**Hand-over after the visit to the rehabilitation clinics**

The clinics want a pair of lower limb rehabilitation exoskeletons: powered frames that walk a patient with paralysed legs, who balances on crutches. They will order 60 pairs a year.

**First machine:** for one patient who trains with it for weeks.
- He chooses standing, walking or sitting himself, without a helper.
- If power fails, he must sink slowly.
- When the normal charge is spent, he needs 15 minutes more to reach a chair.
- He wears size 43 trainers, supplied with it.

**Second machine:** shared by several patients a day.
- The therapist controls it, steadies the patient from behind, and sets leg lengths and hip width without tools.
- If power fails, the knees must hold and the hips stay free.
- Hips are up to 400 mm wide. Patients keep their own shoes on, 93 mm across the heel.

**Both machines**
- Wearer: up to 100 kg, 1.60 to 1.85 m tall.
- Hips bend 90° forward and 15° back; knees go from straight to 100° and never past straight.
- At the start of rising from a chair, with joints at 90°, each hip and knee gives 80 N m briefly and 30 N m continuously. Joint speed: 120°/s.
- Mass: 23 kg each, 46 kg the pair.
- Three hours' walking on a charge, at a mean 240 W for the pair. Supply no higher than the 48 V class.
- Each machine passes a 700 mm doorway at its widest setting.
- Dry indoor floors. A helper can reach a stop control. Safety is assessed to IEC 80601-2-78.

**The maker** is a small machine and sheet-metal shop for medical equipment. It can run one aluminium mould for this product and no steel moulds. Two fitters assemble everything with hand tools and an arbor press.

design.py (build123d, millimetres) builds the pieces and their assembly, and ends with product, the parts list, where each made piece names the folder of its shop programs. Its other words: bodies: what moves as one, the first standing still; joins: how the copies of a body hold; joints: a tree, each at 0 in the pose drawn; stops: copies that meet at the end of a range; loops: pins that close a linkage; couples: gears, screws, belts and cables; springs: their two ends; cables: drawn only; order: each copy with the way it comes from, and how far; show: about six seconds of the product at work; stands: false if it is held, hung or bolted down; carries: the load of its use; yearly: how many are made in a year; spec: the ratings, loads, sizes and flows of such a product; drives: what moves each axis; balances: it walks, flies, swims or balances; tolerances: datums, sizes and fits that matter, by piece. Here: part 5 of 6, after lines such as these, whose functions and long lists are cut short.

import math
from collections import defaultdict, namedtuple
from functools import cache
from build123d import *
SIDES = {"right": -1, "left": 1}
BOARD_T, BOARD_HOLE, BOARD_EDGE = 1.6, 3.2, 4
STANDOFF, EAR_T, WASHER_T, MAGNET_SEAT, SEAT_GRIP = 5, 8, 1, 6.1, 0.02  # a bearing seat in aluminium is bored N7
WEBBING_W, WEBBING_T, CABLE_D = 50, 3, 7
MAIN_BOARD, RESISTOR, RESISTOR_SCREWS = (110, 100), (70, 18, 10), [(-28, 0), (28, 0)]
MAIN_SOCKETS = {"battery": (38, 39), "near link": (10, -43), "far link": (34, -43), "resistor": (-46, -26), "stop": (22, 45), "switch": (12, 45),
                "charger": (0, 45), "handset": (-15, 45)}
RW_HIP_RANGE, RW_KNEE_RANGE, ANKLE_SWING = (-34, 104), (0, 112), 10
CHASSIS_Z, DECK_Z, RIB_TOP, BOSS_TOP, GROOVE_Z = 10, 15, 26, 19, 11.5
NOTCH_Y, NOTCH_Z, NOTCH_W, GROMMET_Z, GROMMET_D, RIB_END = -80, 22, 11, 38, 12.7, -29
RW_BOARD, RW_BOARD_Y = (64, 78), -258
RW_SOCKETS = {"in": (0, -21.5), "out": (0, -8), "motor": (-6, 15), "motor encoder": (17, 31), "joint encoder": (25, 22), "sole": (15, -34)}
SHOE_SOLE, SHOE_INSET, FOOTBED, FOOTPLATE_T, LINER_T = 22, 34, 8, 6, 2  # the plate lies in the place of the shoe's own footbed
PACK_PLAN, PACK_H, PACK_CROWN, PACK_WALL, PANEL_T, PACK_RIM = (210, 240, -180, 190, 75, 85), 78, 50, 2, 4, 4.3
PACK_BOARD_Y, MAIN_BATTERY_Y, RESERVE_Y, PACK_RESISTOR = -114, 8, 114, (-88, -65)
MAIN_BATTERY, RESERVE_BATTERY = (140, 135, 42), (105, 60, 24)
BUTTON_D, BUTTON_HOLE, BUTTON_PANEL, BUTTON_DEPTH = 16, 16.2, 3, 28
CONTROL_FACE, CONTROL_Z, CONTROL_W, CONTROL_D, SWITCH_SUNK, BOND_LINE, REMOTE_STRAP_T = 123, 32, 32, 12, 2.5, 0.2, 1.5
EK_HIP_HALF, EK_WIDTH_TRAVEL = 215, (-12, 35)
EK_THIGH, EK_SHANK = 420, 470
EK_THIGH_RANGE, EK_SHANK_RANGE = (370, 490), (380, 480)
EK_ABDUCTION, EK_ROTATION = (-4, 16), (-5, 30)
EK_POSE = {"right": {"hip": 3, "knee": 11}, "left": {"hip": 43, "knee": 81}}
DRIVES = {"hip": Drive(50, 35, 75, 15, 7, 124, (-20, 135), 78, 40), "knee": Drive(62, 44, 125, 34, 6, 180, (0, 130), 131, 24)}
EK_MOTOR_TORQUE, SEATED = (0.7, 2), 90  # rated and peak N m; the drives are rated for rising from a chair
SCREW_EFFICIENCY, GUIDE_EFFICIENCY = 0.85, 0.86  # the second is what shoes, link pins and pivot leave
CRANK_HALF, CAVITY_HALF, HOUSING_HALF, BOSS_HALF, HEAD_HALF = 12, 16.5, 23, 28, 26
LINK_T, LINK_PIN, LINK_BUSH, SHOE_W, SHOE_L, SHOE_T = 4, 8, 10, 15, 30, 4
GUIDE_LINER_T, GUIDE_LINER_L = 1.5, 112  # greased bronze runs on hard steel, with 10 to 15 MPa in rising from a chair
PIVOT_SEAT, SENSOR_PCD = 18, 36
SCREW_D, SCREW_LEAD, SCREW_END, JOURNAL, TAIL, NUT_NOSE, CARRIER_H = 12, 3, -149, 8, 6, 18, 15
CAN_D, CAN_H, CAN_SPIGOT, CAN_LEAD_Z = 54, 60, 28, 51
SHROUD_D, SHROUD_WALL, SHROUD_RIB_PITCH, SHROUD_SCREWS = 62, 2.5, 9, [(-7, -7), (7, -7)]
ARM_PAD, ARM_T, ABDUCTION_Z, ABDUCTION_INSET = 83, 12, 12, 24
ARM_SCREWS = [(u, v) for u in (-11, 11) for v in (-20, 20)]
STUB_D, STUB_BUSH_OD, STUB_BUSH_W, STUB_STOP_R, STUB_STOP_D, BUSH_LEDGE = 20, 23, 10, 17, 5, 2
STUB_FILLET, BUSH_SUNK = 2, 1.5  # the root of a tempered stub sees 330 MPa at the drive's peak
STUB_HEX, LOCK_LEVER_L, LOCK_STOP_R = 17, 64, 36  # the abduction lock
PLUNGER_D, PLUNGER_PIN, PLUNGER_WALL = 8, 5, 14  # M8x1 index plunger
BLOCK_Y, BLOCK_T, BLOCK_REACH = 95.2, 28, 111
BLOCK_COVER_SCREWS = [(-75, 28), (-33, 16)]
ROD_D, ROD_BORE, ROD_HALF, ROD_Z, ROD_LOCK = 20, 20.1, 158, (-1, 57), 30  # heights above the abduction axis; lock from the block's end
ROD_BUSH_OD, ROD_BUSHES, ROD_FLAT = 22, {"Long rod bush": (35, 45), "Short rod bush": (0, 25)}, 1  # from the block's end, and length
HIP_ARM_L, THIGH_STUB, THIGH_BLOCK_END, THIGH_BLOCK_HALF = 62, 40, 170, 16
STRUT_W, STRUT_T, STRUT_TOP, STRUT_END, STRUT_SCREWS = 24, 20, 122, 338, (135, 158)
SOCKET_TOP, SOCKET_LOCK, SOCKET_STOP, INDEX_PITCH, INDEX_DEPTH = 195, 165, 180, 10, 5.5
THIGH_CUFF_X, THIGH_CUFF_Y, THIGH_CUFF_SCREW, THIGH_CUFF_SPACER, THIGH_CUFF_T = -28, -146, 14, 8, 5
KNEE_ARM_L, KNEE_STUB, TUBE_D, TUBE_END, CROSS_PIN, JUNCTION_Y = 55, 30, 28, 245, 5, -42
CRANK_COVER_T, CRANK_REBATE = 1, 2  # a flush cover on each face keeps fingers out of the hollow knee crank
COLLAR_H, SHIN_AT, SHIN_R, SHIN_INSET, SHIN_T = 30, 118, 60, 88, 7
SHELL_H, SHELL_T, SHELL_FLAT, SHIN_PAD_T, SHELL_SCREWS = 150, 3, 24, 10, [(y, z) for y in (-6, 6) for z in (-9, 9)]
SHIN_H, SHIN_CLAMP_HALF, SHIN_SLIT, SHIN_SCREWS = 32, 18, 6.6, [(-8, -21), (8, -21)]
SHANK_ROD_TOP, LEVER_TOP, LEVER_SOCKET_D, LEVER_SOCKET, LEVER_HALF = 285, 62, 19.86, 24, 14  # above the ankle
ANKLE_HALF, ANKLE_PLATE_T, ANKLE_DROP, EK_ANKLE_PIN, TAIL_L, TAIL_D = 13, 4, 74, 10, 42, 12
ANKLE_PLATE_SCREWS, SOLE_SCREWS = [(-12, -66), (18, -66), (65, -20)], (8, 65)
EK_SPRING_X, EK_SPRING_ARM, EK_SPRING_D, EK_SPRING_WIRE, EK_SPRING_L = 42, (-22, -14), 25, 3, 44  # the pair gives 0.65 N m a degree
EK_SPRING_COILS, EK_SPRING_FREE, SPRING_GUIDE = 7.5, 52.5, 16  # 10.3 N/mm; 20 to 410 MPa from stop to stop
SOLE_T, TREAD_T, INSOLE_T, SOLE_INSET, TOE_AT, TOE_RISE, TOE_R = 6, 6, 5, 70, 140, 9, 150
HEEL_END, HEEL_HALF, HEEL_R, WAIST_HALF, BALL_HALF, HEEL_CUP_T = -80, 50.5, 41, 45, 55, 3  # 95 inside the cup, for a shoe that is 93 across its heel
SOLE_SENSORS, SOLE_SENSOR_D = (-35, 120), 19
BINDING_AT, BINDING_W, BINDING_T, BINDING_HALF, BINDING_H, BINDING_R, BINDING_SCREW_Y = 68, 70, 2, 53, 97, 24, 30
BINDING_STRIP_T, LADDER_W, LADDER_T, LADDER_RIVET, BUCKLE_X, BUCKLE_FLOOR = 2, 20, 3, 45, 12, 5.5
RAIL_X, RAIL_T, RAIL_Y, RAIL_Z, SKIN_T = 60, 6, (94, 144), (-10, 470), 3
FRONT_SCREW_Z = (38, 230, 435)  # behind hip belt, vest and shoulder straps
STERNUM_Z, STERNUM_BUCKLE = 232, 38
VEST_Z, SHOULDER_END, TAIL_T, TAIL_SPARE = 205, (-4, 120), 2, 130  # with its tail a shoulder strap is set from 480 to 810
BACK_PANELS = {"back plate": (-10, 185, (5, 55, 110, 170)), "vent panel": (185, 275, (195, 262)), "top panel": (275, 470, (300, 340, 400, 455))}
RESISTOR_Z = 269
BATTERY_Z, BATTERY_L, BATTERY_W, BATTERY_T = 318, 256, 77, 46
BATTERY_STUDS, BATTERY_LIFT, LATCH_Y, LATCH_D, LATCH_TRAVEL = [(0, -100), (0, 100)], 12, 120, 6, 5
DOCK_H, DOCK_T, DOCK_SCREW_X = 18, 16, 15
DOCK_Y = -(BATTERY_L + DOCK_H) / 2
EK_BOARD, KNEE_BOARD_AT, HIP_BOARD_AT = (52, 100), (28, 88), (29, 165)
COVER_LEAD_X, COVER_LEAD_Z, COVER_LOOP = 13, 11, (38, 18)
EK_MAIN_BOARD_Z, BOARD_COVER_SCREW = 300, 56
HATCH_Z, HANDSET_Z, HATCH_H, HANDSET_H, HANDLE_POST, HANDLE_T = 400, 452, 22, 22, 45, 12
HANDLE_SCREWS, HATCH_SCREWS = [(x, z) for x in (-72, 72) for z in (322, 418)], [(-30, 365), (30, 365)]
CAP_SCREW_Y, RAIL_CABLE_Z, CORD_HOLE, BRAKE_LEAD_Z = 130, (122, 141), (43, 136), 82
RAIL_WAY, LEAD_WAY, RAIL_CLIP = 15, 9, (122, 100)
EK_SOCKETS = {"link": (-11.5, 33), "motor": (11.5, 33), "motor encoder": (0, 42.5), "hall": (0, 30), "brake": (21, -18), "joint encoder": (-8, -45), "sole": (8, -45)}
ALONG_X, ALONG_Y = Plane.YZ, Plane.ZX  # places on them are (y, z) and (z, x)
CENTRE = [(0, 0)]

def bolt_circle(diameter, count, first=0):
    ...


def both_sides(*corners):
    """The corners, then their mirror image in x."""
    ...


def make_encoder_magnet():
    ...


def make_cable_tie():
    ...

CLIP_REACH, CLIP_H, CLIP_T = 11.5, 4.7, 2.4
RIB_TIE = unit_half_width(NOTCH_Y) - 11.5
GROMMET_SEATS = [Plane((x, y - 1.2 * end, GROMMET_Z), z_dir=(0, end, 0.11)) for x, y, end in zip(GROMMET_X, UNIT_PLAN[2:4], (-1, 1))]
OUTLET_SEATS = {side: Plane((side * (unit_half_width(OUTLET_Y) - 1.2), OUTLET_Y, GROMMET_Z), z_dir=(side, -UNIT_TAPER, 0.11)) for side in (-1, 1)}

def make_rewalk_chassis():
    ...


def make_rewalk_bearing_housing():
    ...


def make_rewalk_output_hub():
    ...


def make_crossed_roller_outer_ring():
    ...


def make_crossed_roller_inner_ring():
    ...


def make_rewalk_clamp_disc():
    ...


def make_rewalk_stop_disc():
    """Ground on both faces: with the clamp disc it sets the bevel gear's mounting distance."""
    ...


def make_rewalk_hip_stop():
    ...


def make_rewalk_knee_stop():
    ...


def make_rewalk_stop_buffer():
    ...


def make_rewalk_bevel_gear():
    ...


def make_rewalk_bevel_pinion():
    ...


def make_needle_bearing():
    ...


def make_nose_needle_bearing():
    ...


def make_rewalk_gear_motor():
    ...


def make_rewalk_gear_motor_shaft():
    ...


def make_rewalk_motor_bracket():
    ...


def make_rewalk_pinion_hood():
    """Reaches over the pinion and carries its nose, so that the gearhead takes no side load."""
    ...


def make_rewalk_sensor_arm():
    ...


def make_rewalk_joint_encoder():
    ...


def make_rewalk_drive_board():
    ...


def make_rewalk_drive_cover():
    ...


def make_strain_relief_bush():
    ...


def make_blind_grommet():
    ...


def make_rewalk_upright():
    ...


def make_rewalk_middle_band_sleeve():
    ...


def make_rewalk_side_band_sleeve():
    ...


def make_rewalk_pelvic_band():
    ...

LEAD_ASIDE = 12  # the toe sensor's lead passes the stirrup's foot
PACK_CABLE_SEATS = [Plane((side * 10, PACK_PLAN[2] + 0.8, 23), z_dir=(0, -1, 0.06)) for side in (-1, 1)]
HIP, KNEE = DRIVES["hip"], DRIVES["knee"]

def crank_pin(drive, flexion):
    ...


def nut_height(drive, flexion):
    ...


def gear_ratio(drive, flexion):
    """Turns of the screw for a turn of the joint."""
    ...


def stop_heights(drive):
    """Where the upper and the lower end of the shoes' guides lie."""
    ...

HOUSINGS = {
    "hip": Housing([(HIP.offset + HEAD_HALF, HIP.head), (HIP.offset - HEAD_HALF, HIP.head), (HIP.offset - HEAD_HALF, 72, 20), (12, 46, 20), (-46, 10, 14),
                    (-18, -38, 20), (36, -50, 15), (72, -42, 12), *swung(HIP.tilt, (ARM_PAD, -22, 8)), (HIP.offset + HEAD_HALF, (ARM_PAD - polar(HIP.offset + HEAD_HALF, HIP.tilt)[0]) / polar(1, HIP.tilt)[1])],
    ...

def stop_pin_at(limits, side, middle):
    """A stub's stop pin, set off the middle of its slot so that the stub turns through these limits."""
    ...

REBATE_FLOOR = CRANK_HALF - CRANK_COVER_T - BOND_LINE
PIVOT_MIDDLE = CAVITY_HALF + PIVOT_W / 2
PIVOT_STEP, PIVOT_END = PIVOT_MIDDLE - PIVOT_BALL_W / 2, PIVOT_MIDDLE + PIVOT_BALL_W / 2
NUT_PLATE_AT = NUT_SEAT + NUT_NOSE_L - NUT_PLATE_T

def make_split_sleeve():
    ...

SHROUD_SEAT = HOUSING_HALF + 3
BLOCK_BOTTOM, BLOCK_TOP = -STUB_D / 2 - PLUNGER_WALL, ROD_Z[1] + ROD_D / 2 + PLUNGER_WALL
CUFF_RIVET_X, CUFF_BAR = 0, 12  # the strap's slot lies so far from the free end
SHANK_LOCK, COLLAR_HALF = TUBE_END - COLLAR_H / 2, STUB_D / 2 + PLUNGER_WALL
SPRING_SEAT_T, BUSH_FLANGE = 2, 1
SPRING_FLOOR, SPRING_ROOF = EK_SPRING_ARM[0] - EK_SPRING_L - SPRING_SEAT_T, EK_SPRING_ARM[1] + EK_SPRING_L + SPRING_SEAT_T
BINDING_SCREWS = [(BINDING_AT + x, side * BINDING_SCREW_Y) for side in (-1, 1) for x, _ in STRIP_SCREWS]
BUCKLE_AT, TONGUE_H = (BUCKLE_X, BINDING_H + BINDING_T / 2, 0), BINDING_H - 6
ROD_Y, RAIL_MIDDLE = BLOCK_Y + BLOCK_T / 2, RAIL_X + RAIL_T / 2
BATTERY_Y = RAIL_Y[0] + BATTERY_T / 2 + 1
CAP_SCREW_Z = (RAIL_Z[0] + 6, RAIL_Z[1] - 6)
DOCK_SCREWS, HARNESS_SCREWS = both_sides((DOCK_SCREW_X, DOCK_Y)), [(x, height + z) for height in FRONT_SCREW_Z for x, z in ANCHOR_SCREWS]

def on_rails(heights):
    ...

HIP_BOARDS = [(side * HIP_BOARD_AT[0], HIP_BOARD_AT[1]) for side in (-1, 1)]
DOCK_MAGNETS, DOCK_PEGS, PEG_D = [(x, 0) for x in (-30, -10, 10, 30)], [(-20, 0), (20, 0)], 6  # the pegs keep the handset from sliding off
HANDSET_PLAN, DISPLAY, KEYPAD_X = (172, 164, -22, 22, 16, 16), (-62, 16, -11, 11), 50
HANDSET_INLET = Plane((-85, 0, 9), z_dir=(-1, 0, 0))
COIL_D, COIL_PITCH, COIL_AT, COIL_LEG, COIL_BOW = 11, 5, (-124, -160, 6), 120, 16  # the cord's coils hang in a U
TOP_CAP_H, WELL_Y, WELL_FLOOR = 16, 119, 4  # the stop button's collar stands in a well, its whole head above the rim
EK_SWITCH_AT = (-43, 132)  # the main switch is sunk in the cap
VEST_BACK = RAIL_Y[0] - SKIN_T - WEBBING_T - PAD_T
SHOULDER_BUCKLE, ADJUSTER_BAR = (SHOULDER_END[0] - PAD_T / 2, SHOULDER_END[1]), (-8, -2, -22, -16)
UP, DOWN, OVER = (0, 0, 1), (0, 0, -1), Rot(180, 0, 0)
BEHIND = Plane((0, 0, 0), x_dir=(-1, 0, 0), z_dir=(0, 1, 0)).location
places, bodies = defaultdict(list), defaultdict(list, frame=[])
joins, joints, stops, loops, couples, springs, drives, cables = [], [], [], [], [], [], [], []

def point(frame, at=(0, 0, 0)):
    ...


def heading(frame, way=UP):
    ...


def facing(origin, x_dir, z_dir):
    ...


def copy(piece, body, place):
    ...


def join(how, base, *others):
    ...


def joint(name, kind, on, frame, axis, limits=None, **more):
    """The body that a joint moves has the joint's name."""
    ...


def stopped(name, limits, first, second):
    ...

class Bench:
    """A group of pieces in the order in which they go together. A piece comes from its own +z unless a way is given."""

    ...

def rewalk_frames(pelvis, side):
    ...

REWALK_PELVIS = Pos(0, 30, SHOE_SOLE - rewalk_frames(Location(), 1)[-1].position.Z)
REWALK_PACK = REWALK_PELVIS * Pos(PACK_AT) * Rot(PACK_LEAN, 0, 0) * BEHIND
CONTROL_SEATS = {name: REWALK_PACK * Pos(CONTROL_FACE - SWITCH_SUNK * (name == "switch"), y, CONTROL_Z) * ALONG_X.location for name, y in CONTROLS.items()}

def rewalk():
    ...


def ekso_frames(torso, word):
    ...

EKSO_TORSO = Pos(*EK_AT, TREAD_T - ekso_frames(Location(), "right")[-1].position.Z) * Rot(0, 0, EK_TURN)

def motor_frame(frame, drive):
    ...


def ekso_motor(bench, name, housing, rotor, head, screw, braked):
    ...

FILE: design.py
def ekso_drive(name, kind, housing, upright, flexion, outward):
    """A ball screw whose nut works a crank through two links. upright is the joint's frame at no flexion."""
    drive, shape = DRIVES[kind], HOUSINGS[kind]
    frame, crank_frame = upright * Rot(0, 0, -drive.tilt), upright * Rot(0, 0, -flexion)
    slider, coupler, rotor = name + " nut", name + " link", name + " screw"
    height, (pin_x, pin_y), head = nut_height(drive, flexion), crank_pin(drive, flexion), motor_frame(frame, drive)
    trunnion = frame * Pos(drive.offset, height, 0)
    along_link = frame * Pos(pin_x, pin_y, 0) * Rot(0, 0, math.degrees(math.atan2(height - pin_y, drive.offset - pin_x)))
    bench, lid, works, spindle = Bench(name + " drive"), Bench(name + " lid"), Bench(name + " works"), Bench(name + " spindle")

    carrier = spindle.put("Ekso nut carrier", slider, trunnion)
    nut_plate = spindle.put("Ekso nut plate", slider, trunnion * Rot(-90, 0, 0) * Pos(0, 0, NUT_PLATE_AT), travel=10)
    screw, nut = spindle.step([copy("Ball screw", rotor, head), copy("Ball nut", slider, trunnion * Rot(-90, 0, 0))], head, DOWN, 220)
    join("glue", nut_plate, nut)  # retaining compound locks the nose's thread against the motor's torque
    crank = works.put(f"Ekso {kind} crank", name, crank_frame)
    if kind == "knee":
        for side in (-1, 1):
            join("glue", crank, works.put("Ekso crank cover", name, crank_frame * Pos(0, 0, side * REBATE_FLOOR - CRANK_COVER_T * (side < 0)), (0, 0, side), 10))
    shaft = works.put("Ekso pivot shaft", name, crank_frame * Rot(180 * (outward < 0), 0, 0))
    join("press", crank, shaft, *works.dowels(LINK_PIN, 32, name, frame, [(pin_x, pin_y)], -16))
    join("glue", shaft, *works.each("Encoder magnet", name, frame, CENTRE, outward * PIVOT_END, outward < 0))
    for side, half, piece in ((-1, bench, f"Ekso {kind} housing"), (1, lid, f"Ekso {kind} housing lid")):
        way, bushed = (0, 0, side), Bench(f"{name} link {'AB'[side > 0]}")
        flat = along_link * Pos(0, 0, side * (CRANK_HALF + CAVITY_HALF) / 2 - LINK_T / 2)
        join("press", bushed.put(f"Ekso {kind} link", coupler, flat), *bushed.each("Link bush", coupler, flat, [(0, 0), (drive.link, 0)], 0))
        works.take(bushed, frame, way, 30)
        if side < 0:
            works.take(spindle, frame, UP, 50)
        groove = side * (CAVITY_HALF + SHOE_T / 2) - SHOE_T / 2
        join("glue", carrier, works.put("Ekso guide shoe", slider, trunnion * Pos(0, 0, groove + 0.05), way, 15))
        case, inward = half.put(piece, housing, frame), (0, 0, -side)
        seat = frame * Pos(0, 0, side * PIVOT_MIDDLE)
        outer, inner = half.unit(seat, ("Pivot bearing outer ring", housing), ("Pivot bearing inner ring", name), way=inward)
        pads = [half.put("Ekso stop pad", housing, frame * Pos(drive.offset, y, groove) * Rot(0, 0, turn), inward) for y, turn in zip(stop_heights(drive), (0, 180))]
        guide = frame * Pos(drive.offset, sum(stop_heights(drive)) / 2, groove + SHOE_T / 2) * ALONG_X.location
        liners = [half.put("Ekso guide liner", housing, guide * Pos(0, 0, x), (0, -side, 0)) for x in (-SHOE_W / 2 - GUIDE_LINER_T, SHOE_W / 2)]
        join("press", case, outer)
        join("press", shaft, inner)
        join("glue", case, *pads, *liners)
        if side < 0:
            join("press", case, *bench.dowels(4, 16, housing, frame, shape.dowels, -8))
    bench.take(works, frame)
    bench.take(lid, frame)
    bench.screws("Cap", 3, 25, housing, frame, shape.screws, HOUSING_HALF - 4)
    stator, magnets = ekso_motor(bench, name, housing, rotor, head, screw, kind == "knee")
    for turn in (0, 180):
        bench.put(f"Ekso {kind} motor cover", housing, head * Rot(0, 0, turn), (0, 1, 0))
        bench.screws("Button", 3, 10, housing, head * Rot(0, 0, turn) * ALONG_Y.location, [(v, u) for u, v in SHROUD_SCREWS], SHROUD_SEAT)
    bench.each("Ekso joint encoder", housing, frame, CENTRE, outward * BOSS_HALF, outward < 0)
    bench.screws("Button", 3, 8, housing, frame, bolt_circle(SENSOR_PCD, 2), outward * (BOSS_HALF + 2), outward < 0)

    joint(name, "hinge", housing, frame, DOWN, [end - flexion for end in drive.range])
    joint(slider, "slide", housing, trunnion, (0, 1, 0), [nut_height(drive, end) - height for end in reversed(drive.range)])
    joint(coupler, "hinge", slider, trunnion, UP)
    joint(rotor, "hinge", housing, head, UP)
    loops.append({"between": [coupler, name], "at": point(along_link), "axis": heading(frame)})
    couples.append({"follows": rotor, "drive": slider, "ratio": -360 / SCREW_LEAD, "between": [screw, nut], "unit": True})
    rated, peak = (int(torque * SCREW_EFFICIENCY * GUIDE_EFFICIENCY * gear_ratio(drive, SEATED)) for torque in EK_MOTOR_TORQUE)  # the lever changes with the angle
    drives.append({"joint": name, "by": [stator, magnets], "rated": rated, "peak": peak, "speed": 150, "brake": kind == "knee"})
    return bench, crank


def ekso_foot(name, slider, word, ankle, foot, sole):
    bench, lever_group, shoe = Bench(name + " group"), Bench(name + " lever"), Bench(name + " sole")
    lever = lever_group.put("Ekso ankle lever", slider, ankle)
    for side in (-1, 1):
        join("press", lever, *lever_group.each("Ankle bush", slider, ankle, CENTRE, side * (ANKLE_HALF - BUSH_FLANGE - 0.1), side < 0))
    spring_axis = foot * Pos(EK_SPRING_X, 0, 0) * Rot(-90, 0, 0)
    join("press", lever, lever_group.put("Spring guide", slider, spring_axis * Pos(0, 0, (sum(EK_SPRING_ARM) - SPRING_GUIDE) / 2), travel=20))
    frame = bench.put("Ekso ankle frame", name, foot)
    plate = bench.put("Ekso ankle plate", name, foot * Pos(0, 0, -ANKLE_HALF - ANKLE_PLATE_T), DOWN)
    bench.screws("Button", 4, 10, name, foot, ANKLE_PLATE_SCREWS, -ANKLE_HALF - ANKLE_PLATE_T, over=True)
    pin, = bench.dowels(EK_ANKLE_PIN, 35, name, foot, z=-17.5)
    bench.take(lever_group, foot)
    for end, seat in (("lower", spring_axis * Pos(0, 0, SPRING_FLOOR)), ("upper", spring_axis * Pos(0, 0, SPRING_ROOF) * OVER)):
        pack = Bench(f"{name} {end} spring")
        pack.put("Ekso spring seat", name, seat)
        spring = pack.put("Ekso ankle spring", name, seat * Pos(0, 0, SPRING_SEAT_T))
        bench.take(pack, foot, UP, 30)
        springs.append({"copy": spring, "from": [name, point(seat, (0, 0, SPRING_SEAT_T))], "to": [slider, point(seat, (0, 0, SPRING_SEAT_T + EK_SPRING_L))]})
    join("press", pin, plate, bench.put("Ekso ankle plate", name, foot * Pos(0, 0, ANKLE_HALF)))
    bench.screws("Button", 4, 10, name, foot, ANKLE_PLATE_SCREWS, ANKLE_HALF + ANKLE_PLATE_T)
    bench.screws("Set", 6, 10, name, spring_axis, z=SPRING_ROOF + 10)  # sets the rest angle

    plate = shoe.put(f"Ekso {word} sole", name, sole)
    insole = shoe.put(f"Ekso {word} insole", name, sole * Pos(0, 0, SOLE_T))
    join("glue", plate, insole, *shoe.each("Sole sensor", name, sole, [(x, 0) for x in SOLE_SENSORS], SOLE_T))
    cup = shoe.put("Ekso heel cup", name, sole * Pos(0, 0, SOLE_T + 20))
    join("sew", cup, insole, shoe.put("Ekso heel loop", name, sole * Pos(HEEL_END, 0, SOLE_T) * Plane.XZ.location, (0, 1, 0)))
    arch = sole * Pos(BINDING_AT, 0, SOLE_T) * ALONG_X.location * Rot(0, 90 - 90 * SIDES[word], 0)
    binding, buckle = Bench(name + " binding"), arch * Pos(BUCKLE_AT)
    binding.step([copy("Ratchet buckle", name, buckle), copy("Ladder strap", name, arch)], arch)
    binding.put("Ekso binding", name, arch, (0, -1, 0), 20)
    binding.screws("Button", 4, 8, name, buckle * ALONG_Y.location * OVER, z=BINDING_T + WASHER_T, washers=True)
    binding.put("Ekso binding tongue", name, arch, travel=80)
    inside = arch * Pos(BINDING_T / 2 - BINDING_HALF, LADDER_RIVET) * ALONG_X.location
    binding.riveted_washers(LADDER_T + BINDING_T, name, inside, CENTRE)
    shoe.take(binding, sole)
    shoe.each("Ekso binding strip", name, sole, [(BINDING_AT, side * BINDING_SCREW_Y) for side in (-1, 1)], SOLE_T + BINDING_T, travel=10)
    shoe.screws("Countersunk", 3, 10, name, sole, BINDING_SCREWS, SOLE_T + BINDING_T + BINDING_STRIP_T)
    bench.take(shoe, sole, (0, -SIDES[word], 0), 150)
    bench.screws("Button", 6, 16, name, sole, [(-x, SIDES[word] * SOLE_INSET) for x in SOLE_SCREWS], over=True)
    join("glue", plate, bench.put("Ekso tread", name, sole * Pos(0, 0, -TREAD_T), DOWN))
    joint(name, "hinge", slider, ankle, UP, (-ANKLE_SWING, ANKLE_SWING))
    stopped(name, (-ANKLE_SWING, ANKLE_SWING), lever, frame)
    return bench, lever


def ekso_shank(bench, word, side, crank):
    *_, shank, ankle, foot, sole = ekso_frames(EKSO_TORSO, word)
    knee, slider, upright = f"Ekso {word} knee", f"Ekso {word} shank length", shank * Rot(-90, 0, 0)
    tube = bench.put("Ekso shank tube", knee, upright, DOWN)
    join("glue", crank, tube)
    bench.each("Sensor connector", knee, shank, [(0, JUNCTION_Y)], -side * CRANK_HALF, side > 0)
    join("press", crank, *bench.dowels(CROSS_PIN, 28, knee, shank, [(0, -KNEE_ARM_L - KNEE_STUB / 2)], -14))
    cuff, shin = Bench(knee + " cuff"), upright * Pos(0, 0, -SHIN_AT) * Rot(90 + 90 * side, 0, 0)
    bracket = cuff.put("Ekso shin bracket", knee, shin)
    leg = shin * Pos(0, SHIN_INSET, 0)
    shell = cuff.put("Ekso shin shell", knee, leg, (-1, 0, 0))
    cuff.screws("Countersunk", 4, 10, knee, leg * ALONG_X.location, SHELL_SCREWS, SHIN_R - SHELL_T, over=True)
    join("glue", shell, cuff.put("Ekso shin pad", knee, leg, (-1, 0, 0), 80))
    join("glue", shell, *[cuff.strap("Ekso shin strap", knee, leg * Pos(0, 0, 47 * end) * OVER, (0, 0, -end), 80) for end in (-1, 1)])  # they close round shell and calf
    bench.take(cuff, upright, DOWN, 220)
    bench.screws("Cap", 6, 35, knee, shin * ALONG_Y.location, SHIN_SCREWS, -SHIN_CLAMP_HALF, over=True)
    join("clamp", tube, bracket)
    collar = upright * Pos(0, 0, -SHANK_LOCK)
    join("glue", tube, bench.put("Ekso shank collar", knee, collar, DOWN))
    lower, lever = ekso_foot(f"Ekso {word} ankle", slider, word, ankle, foot, sole)
    strut = lower.put("Ekso shank strut", slider, upright * Pos(0, 0, -EK_SHANK))
    join("glue", lever, strut)
    join("press", lever, *lower.dowels(CROSS_PIN, 2 * LEVER_HALF, slider, ankle, [(0, LEVER_TOP - LEVER_SOCKET / 2)], -LEVER_HALF * side, side < 0))
    bench.take(lower, upright, DOWN, 90)
    guide, = bench.screws("Cap", 5, 16, knee, collar * ALONG_X.location, z=COLLAR_HALF)
    pin, pulled = bench.plunger(slider + " lock", knee, collar * facing((-STUB_D / 2 - PLUNGER_WALL, 0, 0), UP, (-1, 0, 0)))
    limits = [end - EK_SHANK for end in EK_SHANK_RANGE]
    joint(slider, "slide", knee, collar, DOWN, limits, after=pulled, holds_by=[pin, strut])
    stopped(slider, limits, guide, strut)


def ekso_leg(word, side):
    hip, thigh, knee, *_ = ekso_frames(EKSO_TORSO, word)
    abduction, hip_name, rotation, length = (f"Ekso {word} {part}" for part in ("abduction", "hip", "thigh rotation", "thigh length"))
    bench, crank = ekso_drive(hip_name, "hip", abduction, hip, EK_POSE[word]["hip"], side)
    axis = EKSO_TORSO * facing((side * (EK_HIP_HALF - ABDUCTION_INSET), ARM_PAD, ABDUCTION_Z), (side, 0, 0), (0, 1, 0))
    bench.put("Ekso hip arm", abduction, axis)
    bench.screws("Countersunk", 5, 20, abduction, axis, [(ABDUCTION_INSET + u, v) for u, v in ARM_SCREWS], ARM_T)

    along, swivel = thigh * ALONG_Y.location, Bench(rotation + " block")
    stop, = bench.dowels(STUB_STOP_D, 12, hip_name, along, [stop_pin_at(EK_ROTATION, side, 270)], 8 - HIP_ARM_L, over=True)
    join("press", crank, stop)
    block = swivel.put("Ekso thigh block", rotation, thigh)
    for depth in (THIGH_STUB - BUSH_LEDGE, STUB_BUSH_W + BUSH_SUNK):
        join("press", block, swivel.put("Stub bush", rotation, along * Pos(0, 0, -HIP_ARM_L - depth - 0.1)))
    bench.take(swivel, along, DOWN)
    stub_end = along * Pos(0, 0, -HIP_ARM_L - THIGH_STUB - 0.2) * OVER
    bench.put("Stub washer", hip_name, stub_end, (1, 0, 0))
    bench.screws("Button", 6, 12, hip_name, stub_end, z=3)
    pin, pulled = bench.plunger(rotation + " lock", rotation, thigh * facing((-STUB_D / 2 - PLUNGER_WALL, -HIP_ARM_L - THIGH_STUB / 2, 0), UP, (-1, 0, 0)))
    joint(rotation, "hinge", hip_name, along * Pos(0, 0, -HIP_ARM_L - THIGH_STUB / 2), (0, 0, side), EK_ROTATION, after=pulled, holds_by=[pin, crank])
    stopped(rotation, EK_ROTATION, stop, block)
    strut = bench.put("Ekso thigh strut", rotation, thigh * Rot(0, 180, 0), DOWN)
    bench.screws("Countersunk", 6, 22, rotation, thigh, [(0, -y) for y in STRUT_SCREWS], -THIGH_BLOCK_HALF, over=True)
    bench.each("Ekso cuff spacer", rotation, thigh, [(THIGH_CUFF_X, THIGH_CUFF_Y)], -side * THIGH_BLOCK_HALF, side > 0)
    inside = thigh * facing((0, THIGH_CUFF_Y, -side * (THIGH_BLOCK_HALF + THIGH_CUFF_SPACER)), (1, 0, 0), (0, side, 0))
    band = Bench(rotation + " cuff")
    cuff = band.put("Ekso thigh cuff", rotation, inside)
    band.strap("Ekso thigh strap", rotation, inside)
    band.riveted_washers(THIGH_CUFF_T + WEBBING_T, rotation, inside * Pos(CUFF_RIVET_X, -WEBBING_T) * Plane.XZ.location, [(0, k * THIGH_CUFF_SCREW) for k in (-1, 1)])
    join("glue", cuff, band.put("Ekso thigh pad", rotation, inside, (1, 1, 0), 12))
    bench.take(band, inside, (0, 1, 0))
    bench.screws("Button", 4, 22, rotation, inside * ALONG_Y.location, [(k * THIGH_CUFF_SCREW, THIGH_CUFF_X) for k in (-1, 1)], THIGH_CUFF_T)
    bench.clip(rotation, thigh * facing((THIGH_CUFF_X, THIGH_CUFF_Y - THIGH_CUFF_SCREW, side * THIGH_BLOCK_HALF), (1, 0, 0), (0, 0, side)), "Hand cable clip")  # opened to set the thigh

    lower, knee_crank = ekso_drive(f"Ekso {word} knee", "knee", length, knee, EK_POSE[word]["knee"], -side)
    face = knee_board_frame(knee, side)
    lower.board("Ekso drive board", EK_BOARD, length, face)
    hood = Bench(f"Ekso {word} board cover")
    cover = hood.put("Ekso board cover", length, face)
    join("glue", cover, hood.put("Lead sleeve", length, face * facing((-side * 32, *COVER_LOOP), UP, (-side, 0, 0)), travel=12))
    lower.take(hood, face, UP, 60)
    lower.screws("Cap", 3, 8, length, face, [(0, -BOARD_COVER_SCREW), (0, BOARD_COVER_SCREW)], 3)
    ekso_shank(lower, word, side, knee_crank)
    bench.take(lower, along, DOWN, 260)
    guide, = bench.screws("Cap", 5, 16, length, knee, [(0, SOCKET_STOP)], -HOUSING_HALF, over=True)
    pin, pulled = bench.plunger(length + " lock", length, knee * facing((-STRUT_W / 2 - PLUNGER_WALL, SOCKET_LOCK, 5.5), UP, (-1, 0, 0)))
    limits = [end - EK_THIGH for end in EK_THIGH_RANGE]
    joint(length, "slide", rotation, knee * Pos(0, SOCKET_LOCK, 0), (0, -1, 0), limits, after=pulled, holds_by=[pin, strut])
    stopped(length, limits, guide, strut)
    return bench


def knee_board_frame(knee, side):
    return knee * Rot(0, 0, -KNEE.tilt) * Pos(*KNEE_BOARD_AT, -side * HOUSING_HALF) * Rot(0, 90 + 90 * side, 0)


def ekso_hip(bench, word, side, rods):
    width, abduction = f"Ekso {word} hip width", f"Ekso {word} abduction"
    centre = EKSO_TORSO * Pos(side * (EK_HIP_HALF - ABDUCTION_INSET), ROD_Y, ABDUCTION_Z)
    frame, back, group = centre * facing((0, 0, 0), (side, 0, 0), (0, -side, 0)), centre * BEHIND, Bench(width + " block")
    block = group.put("Ekso hip block", width, frame)
    for depth in (BLOCK_T - BUSH_LEDGE, STUB_BUSH_W + BUSH_SUNK):
        join("press", block, group.put("Stub bush", width, frame * Pos(0, 0, BLOCK_T / 2 - depth)))
    for piece, (start, length) in ROD_BUSHES.items():
        join("press", block, *group.each(piece, width, frame * ALONG_X.location, [(z, 0) for z in ROD_Z], start + length - BLOCK_REACH, over=True, travel=start + length + 5))
    bench.take(group, frame, (1, 0, 0), 110)
    upward, lock = frame * ALONG_Y.location, ROD_LOCK - BLOCK_REACH
    guide, = bench.screws("Cap", 5, 16, width, upward, [(0, lock)], BLOCK_BOTTOM, over=True)
    pin, pulled = bench.plunger(width + " lock", width, upward * Pos(0, lock, BLOCK_TOP))
    joint(width, "slide", "frame", frame * Pos(lock, ROD_Z[0], 0), (1, 0, 0), EK_WIDTH_TRAVEL, after=pulled, holds_by=[pin, rods[1]])
    stopped(width, EK_WIDTH_TRAVEL, guide, rods[0])
    bench.take(ekso_leg(word, side), back, DOWN, 70)
    catch, shoulder = Bench(abduction + " lever"), back * Pos(0, 0, BLOCK_T / 2 + 0.1)
    lever = catch.put("Ekso abduction lever", abduction, shoulder)
    stop, = catch.dowels(STUB_STOP_D, 12, abduction, shoulder, [(0, LOCK_STOP_R)], 8, over=True)
    join("press", lever, stop)
    bench.take(catch, back, UP, 30)
    bench.put("Stub washer", abduction, shoulder * Pos(0, 0, PLUNGER_WALL))
    bench.screws("Button", 6, 12, abduction, shoulder, z=PLUNGER_WALL + 3)
    pin, pulled = bench.plunger(abduction + " lock", abduction, shoulder * Pos(0, LOCK_LEVER_L, PLUNGER_WALL))
    joint(abduction, "hinge", width, frame, UP, EK_ABDUCTION, after=pulled, holds_by=[pin, block])
    stopped(abduction, EK_ABDUCTION, stop, block)
    bench.put(f"Ekso {word} hip cover", width, back)
    bench.screws("Cap", 3, 8, width, back, [(-side * x, y) for x, y in BLOCK_COVER_SCREWS], BLOCK_T / 2 + 3)


EKSO_INSIDE, EKSO_BACK = EKSO_TORSO * Pos(0, RAIL_Y[0], 0) * BEHIND, EKSO_TORSO * Pos(0, RAIL_Y[1], 0) * BEHIND
EKSO_DOCK = EKSO_BACK * Pos(0, HANDSET_Z, SKIN_T + HATCH_H)


def ekso_back(bench):
    back, top, hatch, handset = EKSO_BACK, Bench("Ekso top panel"), Bench("Ekso computer cover"), Bench("Ekso handset")
    top.put("Ekso top panel", "frame", back)
    cover = hatch.put("Ekso computer cover", "frame", back * Pos(0, 0, SKIN_T))
    magnets = hatch.each("Magnet", "frame", EKSO_DOCK, DOCK_MAGNETS, -3)
    join("glue", cover, *magnets, *hatch.each("Insert", "frame", back, HATCH_SCREWS, SKIN_T, over=True))
    top.take(hatch, back)
    top.screws("Button", 3, 6, "frame", back, HATCH_SCREWS, over=True)
    top.each("Handle post", "frame", back, HANDLE_SCREWS, SKIN_T)
    top.screws("Button", 5, 16, "frame", back, HANDLE_SCREWS, over=True)
    top.put("Ekso handle", "frame", back * Pos(0, 0, SKIN_T + HANDLE_POST))
    top.screws("Countersunk", 5, 20, "frame", back, HANDLE_SCREWS, SKIN_T + HANDLE_POST + HANDLE_T)
    vent = Bench("Ekso vent panel")
    vent.put("Ekso vent panel", "frame", back)
    vent.put("Ekso braking resistor", "frame", back * Pos(0, RESISTOR_Z) * OVER)
    vent.screws("Button", 3, 10, "frame", back * Pos(0, RESISTOR_Z), RESISTOR_SCREWS, SKIN_T)
    bench.take(vent, back)
    bench.take(top, back)
    bench.put("Ekso back plate", "frame", back)
    bench.screws("Button", 3, 8, "frame", back, on_rails([z for *_, heights in BACK_PANELS.values() for z in heights]), SKIN_T)
    shell = handset.put("Ekso handset shell", "frame", EKSO_DOCK)
    join("glue", shell, handset.put("Handset display", "frame", EKSO_DOCK, DOWN), handset.put("Handset keypad", "frame", EKSO_DOCK * Pos(KEYPAD_X, 0, HANDSET_H + 1)))
    join("snap", shell, handset.put("Cord grip", "frame", EKSO_DOCK * HANDSET_INLET.location, travel=12))
    steel = handset.put("Ekso handset back", "frame", EKSO_DOCK, DOWN)
    join("glue", shell, steel)
    join("magnet", steel, *magnets)
    bench.take(handset, back)


def ekso_battery(bench, word, side, rail):
    """The pack hangs on two studs and slides down on to its contacts. With its latch drawn back it is lifted, and taken off sideways."""
    name, frame = f"Ekso {word} battery", EKSO_TORSO * facing((side * (RAIL_X + RAIL_T), BATTERY_Y, BATTERY_Z), (0, side, 0), (side, 0, 0))
    dock = bench.put("Battery dock", "frame", frame, travel=20)
    bench.screws("Button", 4, 22, "frame", frame, DOCK_SCREWS, DOCK_T)
    studs = bench.each("Battery stud", "frame", frame, BATTERY_STUDS, 0, travel=12)
    battery, latch = copy("Ekso battery", name, frame), copy("Battery latch", name + " latch", frame)
    drawn_back = {latch: [LATCH_TRAVEL * v for v in heading(frame)]}
    bench.steps.append({"put": [battery, latch], "path": [[0, 0, BATTERY_LIFT], [30 * v for v in heading(frame)]], "aside": drawn_back})
    joint(name, "slide", "frame", frame, (0, 1, 0), (0, BATTERY_LIFT), after={name + " latch": LATCH_TRAVEL}, holds_by=[latch, rail])
    joint(name + " latch", "slide", name, frame * Pos(0, LATCH_Y, 10), UP, (0, LATCH_TRAVEL))
    stopped(name, [0], battery, dock)
    stopped(name, [BATTERY_LIFT], battery, studs[0])


def ekso():
    bench, torso, inside = Bench("Ekso"), EKSO_TORSO, EKSO_INSIDE
    across = torso * ALONG_X.location
    rails = {-1: bench.put("Ekso torso rail", "frame", across * Pos(0, 0, -RAIL_X - RAIL_T))}
    rods = bench.each("Ekso width rod", "frame", across, [(ROD_Y, ABDUCTION_Z + z) for z in ROD_Z], 0, travel=120)
    rails[1] = bench.put("Ekso torso rail", "frame", across * Pos(0, 0, RAIL_X), travel=120)
    for side, rail in rails.items():
        join("snap", rail, *bench.each("Rail grommet", "frame", across, [(BATTERY_Y, z) for z in RAIL_CABLE_Z], side * RAIL_MIDDLE, travel=12))
        bench.clip("frame", torso * facing((side * RAIL_X, *RAIL_CLIP), (0, -1, 0), (-side, 0, 0)))
    bench.screws("Set", 3, 6, "frame", inside, on_rails([ABDUCTION_Z + z for z in ROD_Z]), ROD_Y - ROD_D / 2 + ROD_FLAT - 6 - RAIL_Y[0], over=True)
    front = Bench("Ekso front plate")
    plate = front.put("Ekso front plate", "frame", inside * Pos(0, 0, -SKIN_T))
    join("press", plate, *front.each("Clinch nut", "frame", inside, HARNESS_SCREWS, 0, travel=10))
    bench.take(front, inside, DOWN)
    bench.screws("Button", 3, 8, "frame", inside, on_rails(FRONT_SCREW_Z), -SKIN_T, over=True)
    bench.board("Ekso main board", MAIN_BOARD, "frame", inside * Pos(0, EK_MAIN_BOARD_Z))
    for at in HIP_BOARDS:
        bench.board("Ekso drive board", EK_BOARD, "frame", inside * Pos(at))
    for piece, end in (("Ekso top cap", torso * Pos(0, 0, RAIL_Z[1])), ("Ekso bottom cap", torso * Pos(0, 0, RAIL_Z[0]) * Rot(0, 180, 0))):
        group = Bench(piece)
        cap = group.put(piece, "frame", end)
        for side in (-1, 1):
            join("glue", cap, *group.each("Insert", "frame", end * ALONG_X.location, [(CAP_SCREW_Y, -6)], side * RAIL_X, side < 0))
        if piece == "Ekso top cap":
            group.stop_button(end * Pos(0, WELL_Y, WELL_FLOOR))
            join("glue", cap, group.put("Main switch", "frame", end * Pos(*EK_SWITCH_AT, TOP_CAP_H - SWITCH_SUNK), travel=30))
            join("snap", cap, group.put("Cord grip", "frame", end * Pos(*CORD_HOLE, TOP_CAP_H), travel=12))
        bench.take(group, end)
    for side in (-1, 1):
        bench.screws("Button", 3, 10, "frame", across, [(CAP_SCREW_Y, z) for z in CAP_SCREW_Z], side * (RAIL_X + RAIL_T), side < 0)
    ekso_back(bench)
    for word, side in SIDES.items():
        ekso_hip(bench, word, side, rods)
        ekso_battery(bench, word, side, rails[side])
    vest = Bench("Ekso vest")
    cushion = vest.put("Ekso back pad", "frame", inside * Pos(0, 0, VEST_BACK - RAIL_Y[0]))
    join("sew", cushion, *vest.each("Ekso anchor strap", "frame", inside, [(0, z) for z in FRONT_SCREW_Z], -SKIN_T - WEBBING_T))
    for piece, z in (("Ekso vest", VEST_Z), ("Ekso hip belt", FRONT_SCREW_Z[0])):
        join("sew", cushion, vest.strap(piece, "frame", torso * Pos(0, 0, z), (0, -1, 0)))
    straps, buckle = {}, (("Strap buckle socket", "frame"), ("Strap buckle plug", "frame"))
    for side in (-1, 1):
        shoulder = across * Pos(0, 0, side * 85) * Rot(-5 * side, 0, 0)
        straps[side] = vest.put("Ekso shoulder strap", "frame", shoulder, (-1, 0, 0), 20)
        join("sew", straps[side], vest.unit(shoulder * Pos(SHOULDER_BUCKLE), *buckle, way=(-1, 0, 0), travel=20)[0])
        join("sew", cushion, straps[side], vest.formed("threaded", "Ekso shoulder tail", "frame", shoulder))
    sternum = torso * facing((STERNUM_BUCKLE, SHOULDER_BUCKLE[0], STERNUM_Z), (0, 1, 0), DOWN)
    join("sew", straps[1], vest.unit(sternum, *buckle, way=(-1, 0, 0), travel=20)[0])
    join("sew", straps[-1], vest.formed("threaded", "Ekso sternum strap", "frame", sternum))
    bench.take(vest, inside, DOWN, 20)
    bench.screws("Button", 4, 10, "frame", inside * Rot(0, 180, 0), HARNESS_SCREWS, SKIN_T + WEBBING_T + WASHER_T, washers=True)
    return bench


floor = Bench("both")
floor.steps += rewalk().steps
floor.take(ekso(), Location(), (1, 0, 0), 300)


# ---------------------------------------------------------------- cables
def via(body, frame, *spots):
    """spots: x, y, z and the cable's direction there."""
    return [[body, point(frame, spot[:3]), heading(frame, spot[3:])] for spot in spots]


def plugged(body, board, socket, *way):
    return via(body, board, (*socket, BOARD_T, *way))


def cable(diameter, *stretches):
    cables.append({"d": diameter, "finish": "black rubber", "through": sum(stretches, [])})


def rewalk_cables():
    pelvis, pack = REWALK_PELVIS, REWALK_PACK
    main = pack * Pos(0, PACK_BOARD_Y, PANEL_T + STANDOFF)
    reserve, battery = both_sides(MAIN_SOCKETS["battery"])
    cable(6, via("frame", pack, (battery[0], MAIN_BATTERY_Y - MAIN_BATTERY[1] / 2, 40, 0, -1, 0)), plugged("frame", main, battery, *DOWN))
    cable(5, via("frame", pack, (RESERVE_BATTERY[0] / 2, RESERVE_Y - 18, 18, 1, 0, 0), (82, 60, 26, 0, -1, 0), (82, -48, 26, 0, -1, 0), (58, -74, 34, -1, -0.2, 0)),
          plugged("frame", main, reserve, *DOWN))
    for name, depth, over in (("stop", BUTTON_DEPTH, (50, -90, 40)), ("switch", 20, (50, -78, 46)), ("charger", 20, (66, -67, 50))):
        cable(3, via("frame", CONTROL_SEATS[name], (0, 0, -depth, *DOWN)), via("frame", pack, (*over, -1, 0, 0)), plugged("frame", main, MAIN_SOCKETS[name], *DOWN))
    cable(4, via("frame", pack, (PACK_RESISTOR[0], PACK_RESISTOR[1] - RESISTOR[0] / 2, PANEL_T + 5, 0, -1, 0), (-68, -132, 36, 1, -0.5, 0)),
          plugged("frame", main, MAIN_SOCKETS["resistor"], *DOWN))
    for word, side in SIDES.items():  # side * x is to the rear in a drive unit
        _, thigh, knee, shank, ankle, _, foot = rewalk_frames(pelvis, side)
        upper, thigh_bar, lower, shank_bar, shoe = (f"ReWalk {word} {part}" for part in ("hip", "thigh length", "knee", "shank length", "ankle"))
        boards = {upper: thigh * Pos(0, RW_BOARD_Y, RIB_TOP), lower: shank * Pos(0, RW_BOARD_Y, RIB_TOP)}
        for unit, frame in ((upper, thigh), (lower, shank)):
            cable(4, via(unit, frame, (-13.5, -205, 50, 0, -1, 0), (-13.5, -219, 50, 0, -1, 0), (-6, -243.5, 47, 0, -0.2, -1)), plugged(unit, boards[unit], RW_SOCKETS["motor"], *DOWN))
            cable(2.5, via(unit, frame, (11, -218, 42, 0, -1, 0)), plugged(unit, boards[unit], RW_SOCKETS["motor encoder"], *DOWN))
            cable(2, via(unit, frame, (11, 0, 52, 1, 0, 0), (26, -20, 52, 0, -1, 0), (24, -70, 52, 0, -1, 0), (21, -212, 51, 0, -1, 0)),
                  plugged(unit, boards[unit], RW_SOCKETS["joint encoder"], *DOWN))
        cable(CABLE_D, plugged("frame", main, both_sides(MAIN_SOCKETS["near link"])[side > 0], 0, -1, 1), via("frame", pack * PACK_CABLE_SEATS[side < 0].location, (0, 0, -5, *UP), (0, 0, 3, *UP)),
              via("frame", pelvis, (side * 68, 185, -302, side, -0.4, 0), (side * 128, 160, -205, 0, -0.1, 1), (side * 140, 110, 20, side * 0.3, -0.5, 1), (side * 204, 30, 82, side * 0.6, -1, 0.2)),
              via(upper, thigh * GROMMET_SEATS[1].location, (0, 0, 3, *DOWN), (0, 0, -5, *DOWN)),
              via(upper, thigh, (side * 31, -15, 44, 0, -1, 0), (side * 31, -70, 44, 0, -1, 0), (side * 27, -195, 44, 0, -1, 0), (side * 14, -240, 53, -side * 0.6, -0.8, 0)),
              plugged(upper, boards[upper], RW_SOCKETS["in"], *DOWN))
        cable(CABLE_D, plugged(upper, boards[upper], RW_SOCKETS["out"], side * 0.8, 0.2, 1), via(upper, thigh * OUTLET_SEATS[side].location, (0, 0, -5, *UP), (0, 0, 3, *UP)),
              via(thigh_bar, knee, (side * 104, 150, 30, side * 0.6, -1, -0.1), (side * 126, 45, 22, 0, -1, 0), (side * 104, NOTCH_Y + 22, NOTCH_Z, -side * 0.7, -1, 0)),  # slack for the longest thigh
              via(lower, shank, (side * 48, NOTCH_Y, NOTCH_Z, -side, 0, 0), (side * (RIB_TIE - 1.5), NOTCH_Y, NOTCH_Z, -side, 0, 0), (side * 21, NOTCH_Y - 26, NOTCH_Z, 0, -1, 0),
                  (side * 27, -195, 42, 0, -1, 0.25), (side * 14, -240, 53, -side * 0.6, -0.8, 0)), plugged(lower, boards[lower], RW_SOCKETS["in"], *DOWN))
        level, edge, (heel, toe) = FOOTPLATE_T - FOOTBED + INSOLE_T / 2, SOLE_SENSOR_D / 2, SOLE_SENSORS
        store = via(lower, shank, (22, -262, 48, 0, 1, 0), (0, -226, 56, -1, 0, 0), (-18, -252, 55, 0, -1, 0), (9, -284, 46, 0.4, -1, -0.6))  # drawn out when the shank is set longer
        cable(3, plugged(lower, boards[lower], RW_SOCKETS["sole"], 0.2, 0.4, 1), store, via(lower, shank * GROMMET_SEATS[0].location, (0, 0, -5, *UP), (0, 0, 3, *UP)),
              via(shank_bar, ankle, (side * 42, 45, 8, 0, -1, -0.6), (side * 42, 8, -16, 0, -1, -0.6)),
              via(shoe, foot, (heel - 5, side * 29, 60, *DOWN), (heel - 5, side * 31, 12, *DOWN), (heel - 4, side * 22, level, 0, -side, 0), (heel - 3, side * (edge - 0.5), level, 0.2, -side, 0)))
        cable(3, via(shoe, foot, (heel + 7, -side * 6.4, level, 1, -side, 0), (-16, -side * LEAD_ASIDE, level, 1, 0, 0), (16, -side * LEAD_ASIDE, level, 1, side * 0.1, 0),
                     (toe - edge, -side, level, 1, side * 0.11, 0)))

def ekso_leg_cables(word, side, main):
    torso, (hip, thigh, knee, shank, ankle, foot, sole) = EKSO_TORSO, ekso_frames(EKSO_TORSO, word)
    housing, block, knee_housing, tube, strut, shoe = (f"Ekso {word} {part}" for part in ("abduction", "thigh rotation", "thigh length", "knee", "shank length", "ankle"))
    hip_board, cover = EKSO_INSIDE * Pos(-side * HIP_BOARD_AT[0], HIP_BOARD_AT[1], STANDOFF), knee_board_frame(knee, side)
    hip_motor, knee_motor = motor_frame(hip * Rot(0, 0, -HIP.tilt), HIP), motor_frame(knee * Rot(0, 0, -KNEE.tilt), KNEE)
    knee_board, socket = cover * Pos(0, 0, STANDOFF), {name: (-side * x, y) for name, (x, y) in MAIN_SOCKETS.items()}
    rail, (low, high), r = side * RAIL_MIDDLE, RAIL_CABLE_Z, SHROUD_D / 2

    cable(5, via("frame", torso, (side * (RAIL_X + RAIL_T), BATTERY_Y, BATTERY_Z + DOCK_Y, -side, 0, 0), (side * 50, 126, 205, *UP), (side * 50, 134, 305, *UP)),
          plugged("frame", main, socket["battery"], *DOWN))
    cable(CABLE_D, plugged("frame", main, socket["near link"], 0, -1, 1.2), plugged("frame", hip_board, EK_SOCKETS["link"], 0, -1, -1.2))
    clipped, layer = (-side * (RAIL_X - CLIP_H), RAIL_CLIP[0] + CLIP_REACH), 131 + side * 6
    store = via("frame", torso, (-side * 34, 136, 205, *DOWN), (*clipped, RAIL_CLIP[1] + 6, *DOWN), (*clipped, RAIL_CLIP[1] - 6, *DOWN), (-side * 48, layer, 40, *DOWN),
                (-side * 14, layer, 2, side, 0, 0), (side * 20, layer, 70, *UP))  # drawn out when hips and thigh are set larger
    cable(CABLE_D, plugged("frame", main, both_sides(socket["far link"])[1], 0, -1, 1.2), store,
          via("frame", torso, (rail, BATTERY_Y, low, side, 0, 0), (side * 135, 112, low + 2, side, -0.3, 0)),
          via(housing, hip, (45, 92, -side * 38, -1, -0.6, 0), (-22, 62, -side * 14, -1, -0.3, side * 0.5), (-72, -8, side * 12, 0, -1, 0)),
          via(block, thigh, (-54, -82, side * 22, 0.2, -1, 0),
              *[(THIGH_CUFF_X - CLIP_REACH, THIGH_CUFF_Y - THIGH_CUFF_SCREW + y, side * (THIGH_BLOCK_HALF + CLIP_H), 0, -1, 0) for y in (6, -6)]),
          via(knee_housing, cover, (-COVER_LEAD_X, 110, COVER_LEAD_Z, 0, -1, 0), (-COVER_LEAD_X, 62, COVER_LEAD_Z, 0, -1, 0)),
          plugged(knee_housing, knee_board, EK_SOCKETS["link"], 0, -1, -0.2))
    for name, diameter, start, shift in (("motor", 5, (19, 0, 50), 0), ("motor encoder", 2, (15.5, 0, 54), 3.5), ("hall", 2, (22.5, 0, 47.5), -3.5)):
        z = CAN_LEAD_Z + shift
        cable(diameter, via(housing, hip_motor, (*start, 1, 0, 0), (r, 0, z, 1, 0, 0)), via(housing, torso, (side * 185, 132, 156 + shift, -side, 0, 0)),
              via("frame", torso, (side * 120, 130, 158 + shift, -side, 0, 0), (rail, BATTERY_Y, high + shift, -side, 0, 0), (side * (41 + shift), 123, 172, 0, 0, 1),
                  (side * 30, 122, HIP_BOARD_AT[1] + EK_SOCKETS[name][1] + 30, -side * 0.6, -1, 0)),
              plugged("frame", hip_board, EK_SOCKETS[name], 0, -1, -0.6))
        cable(diameter, via(knee_housing, knee_motor, (-start[0], *start[1:], -1, 0, 0), (-r, 0, z, -1, 0, 0), (-r - 20, side * 22, z - 12, 0, side, -1)),
              via(knee_housing, cover, (COVER_LEAD_X, 62, COVER_LEAD_Z + shift, 0, -1, 0)), plugged(knee_housing, knee_board, EK_SOCKETS[name], 0, -1, -0.3))
    cable(2, via(housing, hip, (-8, 11, side * (BOSS_HALF + 3), -0.6, 1, 0), (-16, 46, side * 10, 0.2, 0.3, -side), (42, 84, -side * 38, 1, 0.6, 0)),
          via("frame", torso, (side * 135, 112, high - 8, -side, 0.3, 0), (rail, BATTERY_Y - 4, high, -side, 0, 0), (side * 46, 123, high - 18, -side, 0, -1)),
          plugged("frame", hip_board, EK_SOCKETS["joint encoder"], *DOWN))
    cable(2.5, via(knee_housing, knee_motor, (-CAN_D / 2, 0, BRAKE_LEAD_Z, -1, 0, 0), (-r - 1, 0, BRAKE_LEAD_Z, -1, 0, 0), (-r - 10, side * 22, BRAKE_LEAD_Z - 22, 0, side * 0.6, -1)),
          via(knee_housing, cover, (COVER_LEAD_X + 3.7, 62, COVER_LEAD_Z + 1, 0, -1, 0), (22, 36, 11, 0, -1, 0), (21, 5, 18, 0, -1, 0)), plugged(knee_housing, knee_board, EK_SOCKETS["brake"], 0, -0.5, -1))
    cable(2, via(knee_housing, knee, (4, 13, -side * (BOSS_HALF + 3.5), 0.3, 1, 0)), via(knee_housing, cover, (-COVER_LEAD_X, -62, COVER_LEAD_Z, 0, 1, 0)),
          plugged(knee_housing, knee_board, EK_SOCKETS["joint encoder"], 0, 1, -1))
    level, edge, (heel, toe), ahead = SOLE_T + INSOLE_T / 2, SOLE_SENSOR_D / 2, SOLE_SENSORS, -side
    cable(CABLE_D, plugged(knee_housing, knee_board, EK_SOCKETS["sole"], 0, 1, 1),
          via(knee_housing, cover, (ahead * 5, 14, 22, 0, 1, 0), (ahead * 29, *COVER_LOOP, ahead, 0, 0), (ahead * 72, -25, COVER_LEAD_Z, 0, -1, 0),
              (ahead * 62, -85, COVER_LEAD_Z, -ahead * 0.5, -1, 0)),
          via(tube, shank, (48, -20, -side * 31, -1, -1, 0), (7, JUNCTION_Y, -side * 27, -1, 0, 0)))
    cable(3, via(tube, shank, (0, JUNCTION_Y - 7, -side * 20, 0, -1, 0), (0, -TUBE_END, -side * 20, 0, -1, 0)),
          via(strut, ankle, (26, 176, 0, 0, -0.7, side), (0, 150, side * 24, -1, -0.6, 0), (-24, 120, 0, 0, -0.8, -side), (4, LEVER_TOP, -side * (LEVER_HALF + 4), 0, -1, 0)),
          via(shoe, sole, (30, side * 56, 100, 0.2, side * 0.2, -1), (30, side * 58, 24, *DOWN),  # in front of the ankle block, clear of the shoe
              (19, side * 45, level, -1.2, -side, 0), (heel + 7.2, side * 6, level, -1.2, -side, 0)))
    cable(3, via(shoe, sole, (heel + edge, 0, level, 1, 0, 0), (toe - edge, 0, level, 1, 0, 0)))


def coils():
    """The coiled cord by quarter turns: down one leg, round the bow and up the other leg."""
    bow, spots = math.pi * COIL_BOW, []
    for k in range(round(4 * (2 * COIL_LEG + bow) / COIL_PITCH)):
        run = k * COIL_PITCH / 4 - COIL_LEG
        bowed = min(max(run, 0), bow)
        frame = Rot(0, 0, 180 * bowed / bow) * Pos(-COIL_BOW, bowed - run) * Rot(0, -90 * k, 0)
        spots.append((*point(frame, (COIL_D / 2, 0, 0)), *heading(frame, (0, -COIL_PITCH, math.pi * COIL_D))))
    return [(-COIL_BOW, COIL_LEG + 20, 0, 0, -1, 0), *spots, (COIL_BOW - 4, COIL_LEG + 22, 3, 0, 1, 0)]


def ekso_cables():
    torso, main, top = EKSO_TORSO, EKSO_INSIDE * Pos(0, EK_MAIN_BOARD_Z, STANDOFF), RAIL_Z[1] + TOP_CAP_H
    for word, side in SIDES.items():
        ekso_leg_cables(word, side, main)
    cable(3, via("frame", torso, (0, WELL_Y, RAIL_Z[1] + WELL_FLOOR - BUTTON_DEPTH, *DOWN)), plugged("frame", main, MAIN_SOCKETS["stop"], 0, -1, -1))
    cable(3, via("frame", torso, (*EK_SWITCH_AT, top - SWITCH_SUNK - 20, *DOWN), (-13, 132, 390, 0.2, -0.3, -1)), plugged("frame", main, MAIN_SOCKETS["switch"], 0, -1, -1))
    cable(4, via("frame", EKSO_BACK, (-RESISTOR[0] / 2, RESISTOR_Z, -RESISTOR[2] / 2, -1, 0, -0.5)), plugged("frame", main, MAIN_SOCKETS["resistor"], *DOWN))
    cable(4, plugged("frame", main, MAIN_SOCKETS["handset"], 0, 1, 1), via("frame", torso, (*CORD_HOLE, top - 30, *UP), (*CORD_HOLE, top + 14, *UP), (70, 152, top + 34, 1, 0, 0)),
          via("frame", EKSO_DOCK * Pos(COIL_AT), *coils()), via("frame", EKSO_DOCK * HANDSET_INLET.location, (0, 0, 14, *DOWN), (0, 0, -7, *DOWN)),
          via("frame", EKSO_DOCK, (DISPLAY[0], 0, HANDSET_H - 8, 1, 0, 0.4)))


rewalk_cables()
ekso_cables()


def copies(piece, shape):
    return [place * shape for place in places[piece]]


if __name__ == "__main__":
    assembly = Compound(children=[
        *copies("ReWalk pelvic band", make_rewalk_pelvic_band()),  # ReWalk pelvic band
        *copies("ReWalk side band sleeve", make_rewalk_side_band_sleeve()),  # ReWalk side band sleeve
        *copies("ReWalk middle band sleeve", make_rewalk_middle_band_sleeve()),  # ReWalk middle band sleeve
        *copies("ReWalk bearing housing", make_rewalk_bearing_housing()),  # ReWalk bearing housing
        *copies("Crossed roller outer ring", make_crossed_roller_outer_ring()),  # Crossed roller outer ring
        *copies("Crossed roller inner ring", make_crossed_roller_inner_ring()),  # Crossed roller inner ring
        *copies("ReWalk output hub", make_rewalk_output_hub()),  # ReWalk output hub
        *copies("Encoder magnet", make_encoder_magnet()),  # Encoder magnet
        *copies("ReWalk chassis", make_rewalk_chassis()),  # ReWalk chassis
        *copies("ReWalk hip stop", make_rewalk_hip_stop()),  # ReWalk hip stop
        *copies("ReWalk stop buffer", make_rewalk_stop_buffer()),  # ReWalk stop buffer
        *copies("ReWalk clamp disc", make_rewalk_clamp_disc()),  # ReWalk clamp disc
        *copies("ReWalk stop disc", make_rewalk_stop_disc()),  # ReWalk stop disc
        *copies("ReWalk bevel gear", make_rewalk_bevel_gear()),  # ReWalk bevel gear
        *copies("ReWalk motor bracket", make_rewalk_motor_bracket()),  # ReWalk motor bracket
        *copies("Needle bearing", make_needle_bearing()),  # Needle bearing
        *copies("ReWalk gear motor", make_rewalk_gear_motor()),  # ReWalk gear motor
        *copies("ReWalk gear motor shaft", make_rewalk_gear_motor_shaft()),  # ReWalk gear motor shaft
        *copies("ReWalk bevel pinion", make_rewalk_bevel_pinion()),  # ReWalk bevel pinion
        *copies("ReWalk pinion hood", make_rewalk_pinion_hood()),  # ReWalk pinion hood
        *copies("Nose needle bearing", make_nose_needle_bearing()),  # Nose needle bearing
        *copies("ReWalk sensor arm", make_rewalk_sensor_arm()),  # ReWalk sensor arm
        *copies("ReWalk joint encoder", make_rewalk_joint_encoder()),  # ReWalk joint encoder
        *copies("ReWalk drive board", make_rewalk_drive_board()),  # ReWalk drive board
        *copies("ReWalk drive cover", make_rewalk_drive_cover()),  # ReWalk drive cover
        *copies("Blind grommet", make_blind_grommet()),  # Blind grommet
        *copies("Strain relief bush", make_strain_relief_bush()),  # Strain relief bush
        *copies("ReWalk upright", make_rewalk_upright()),  # ReWalk upright
        *copies("ReWalk knee stop", make_rewalk_knee_stop()),  # ReWalk knee stop
        *copies("Split sleeve", make_split_sleeve()),  # Split sleeve
        *copies("Cable tie", make_cable_tie()),  # Cable tie
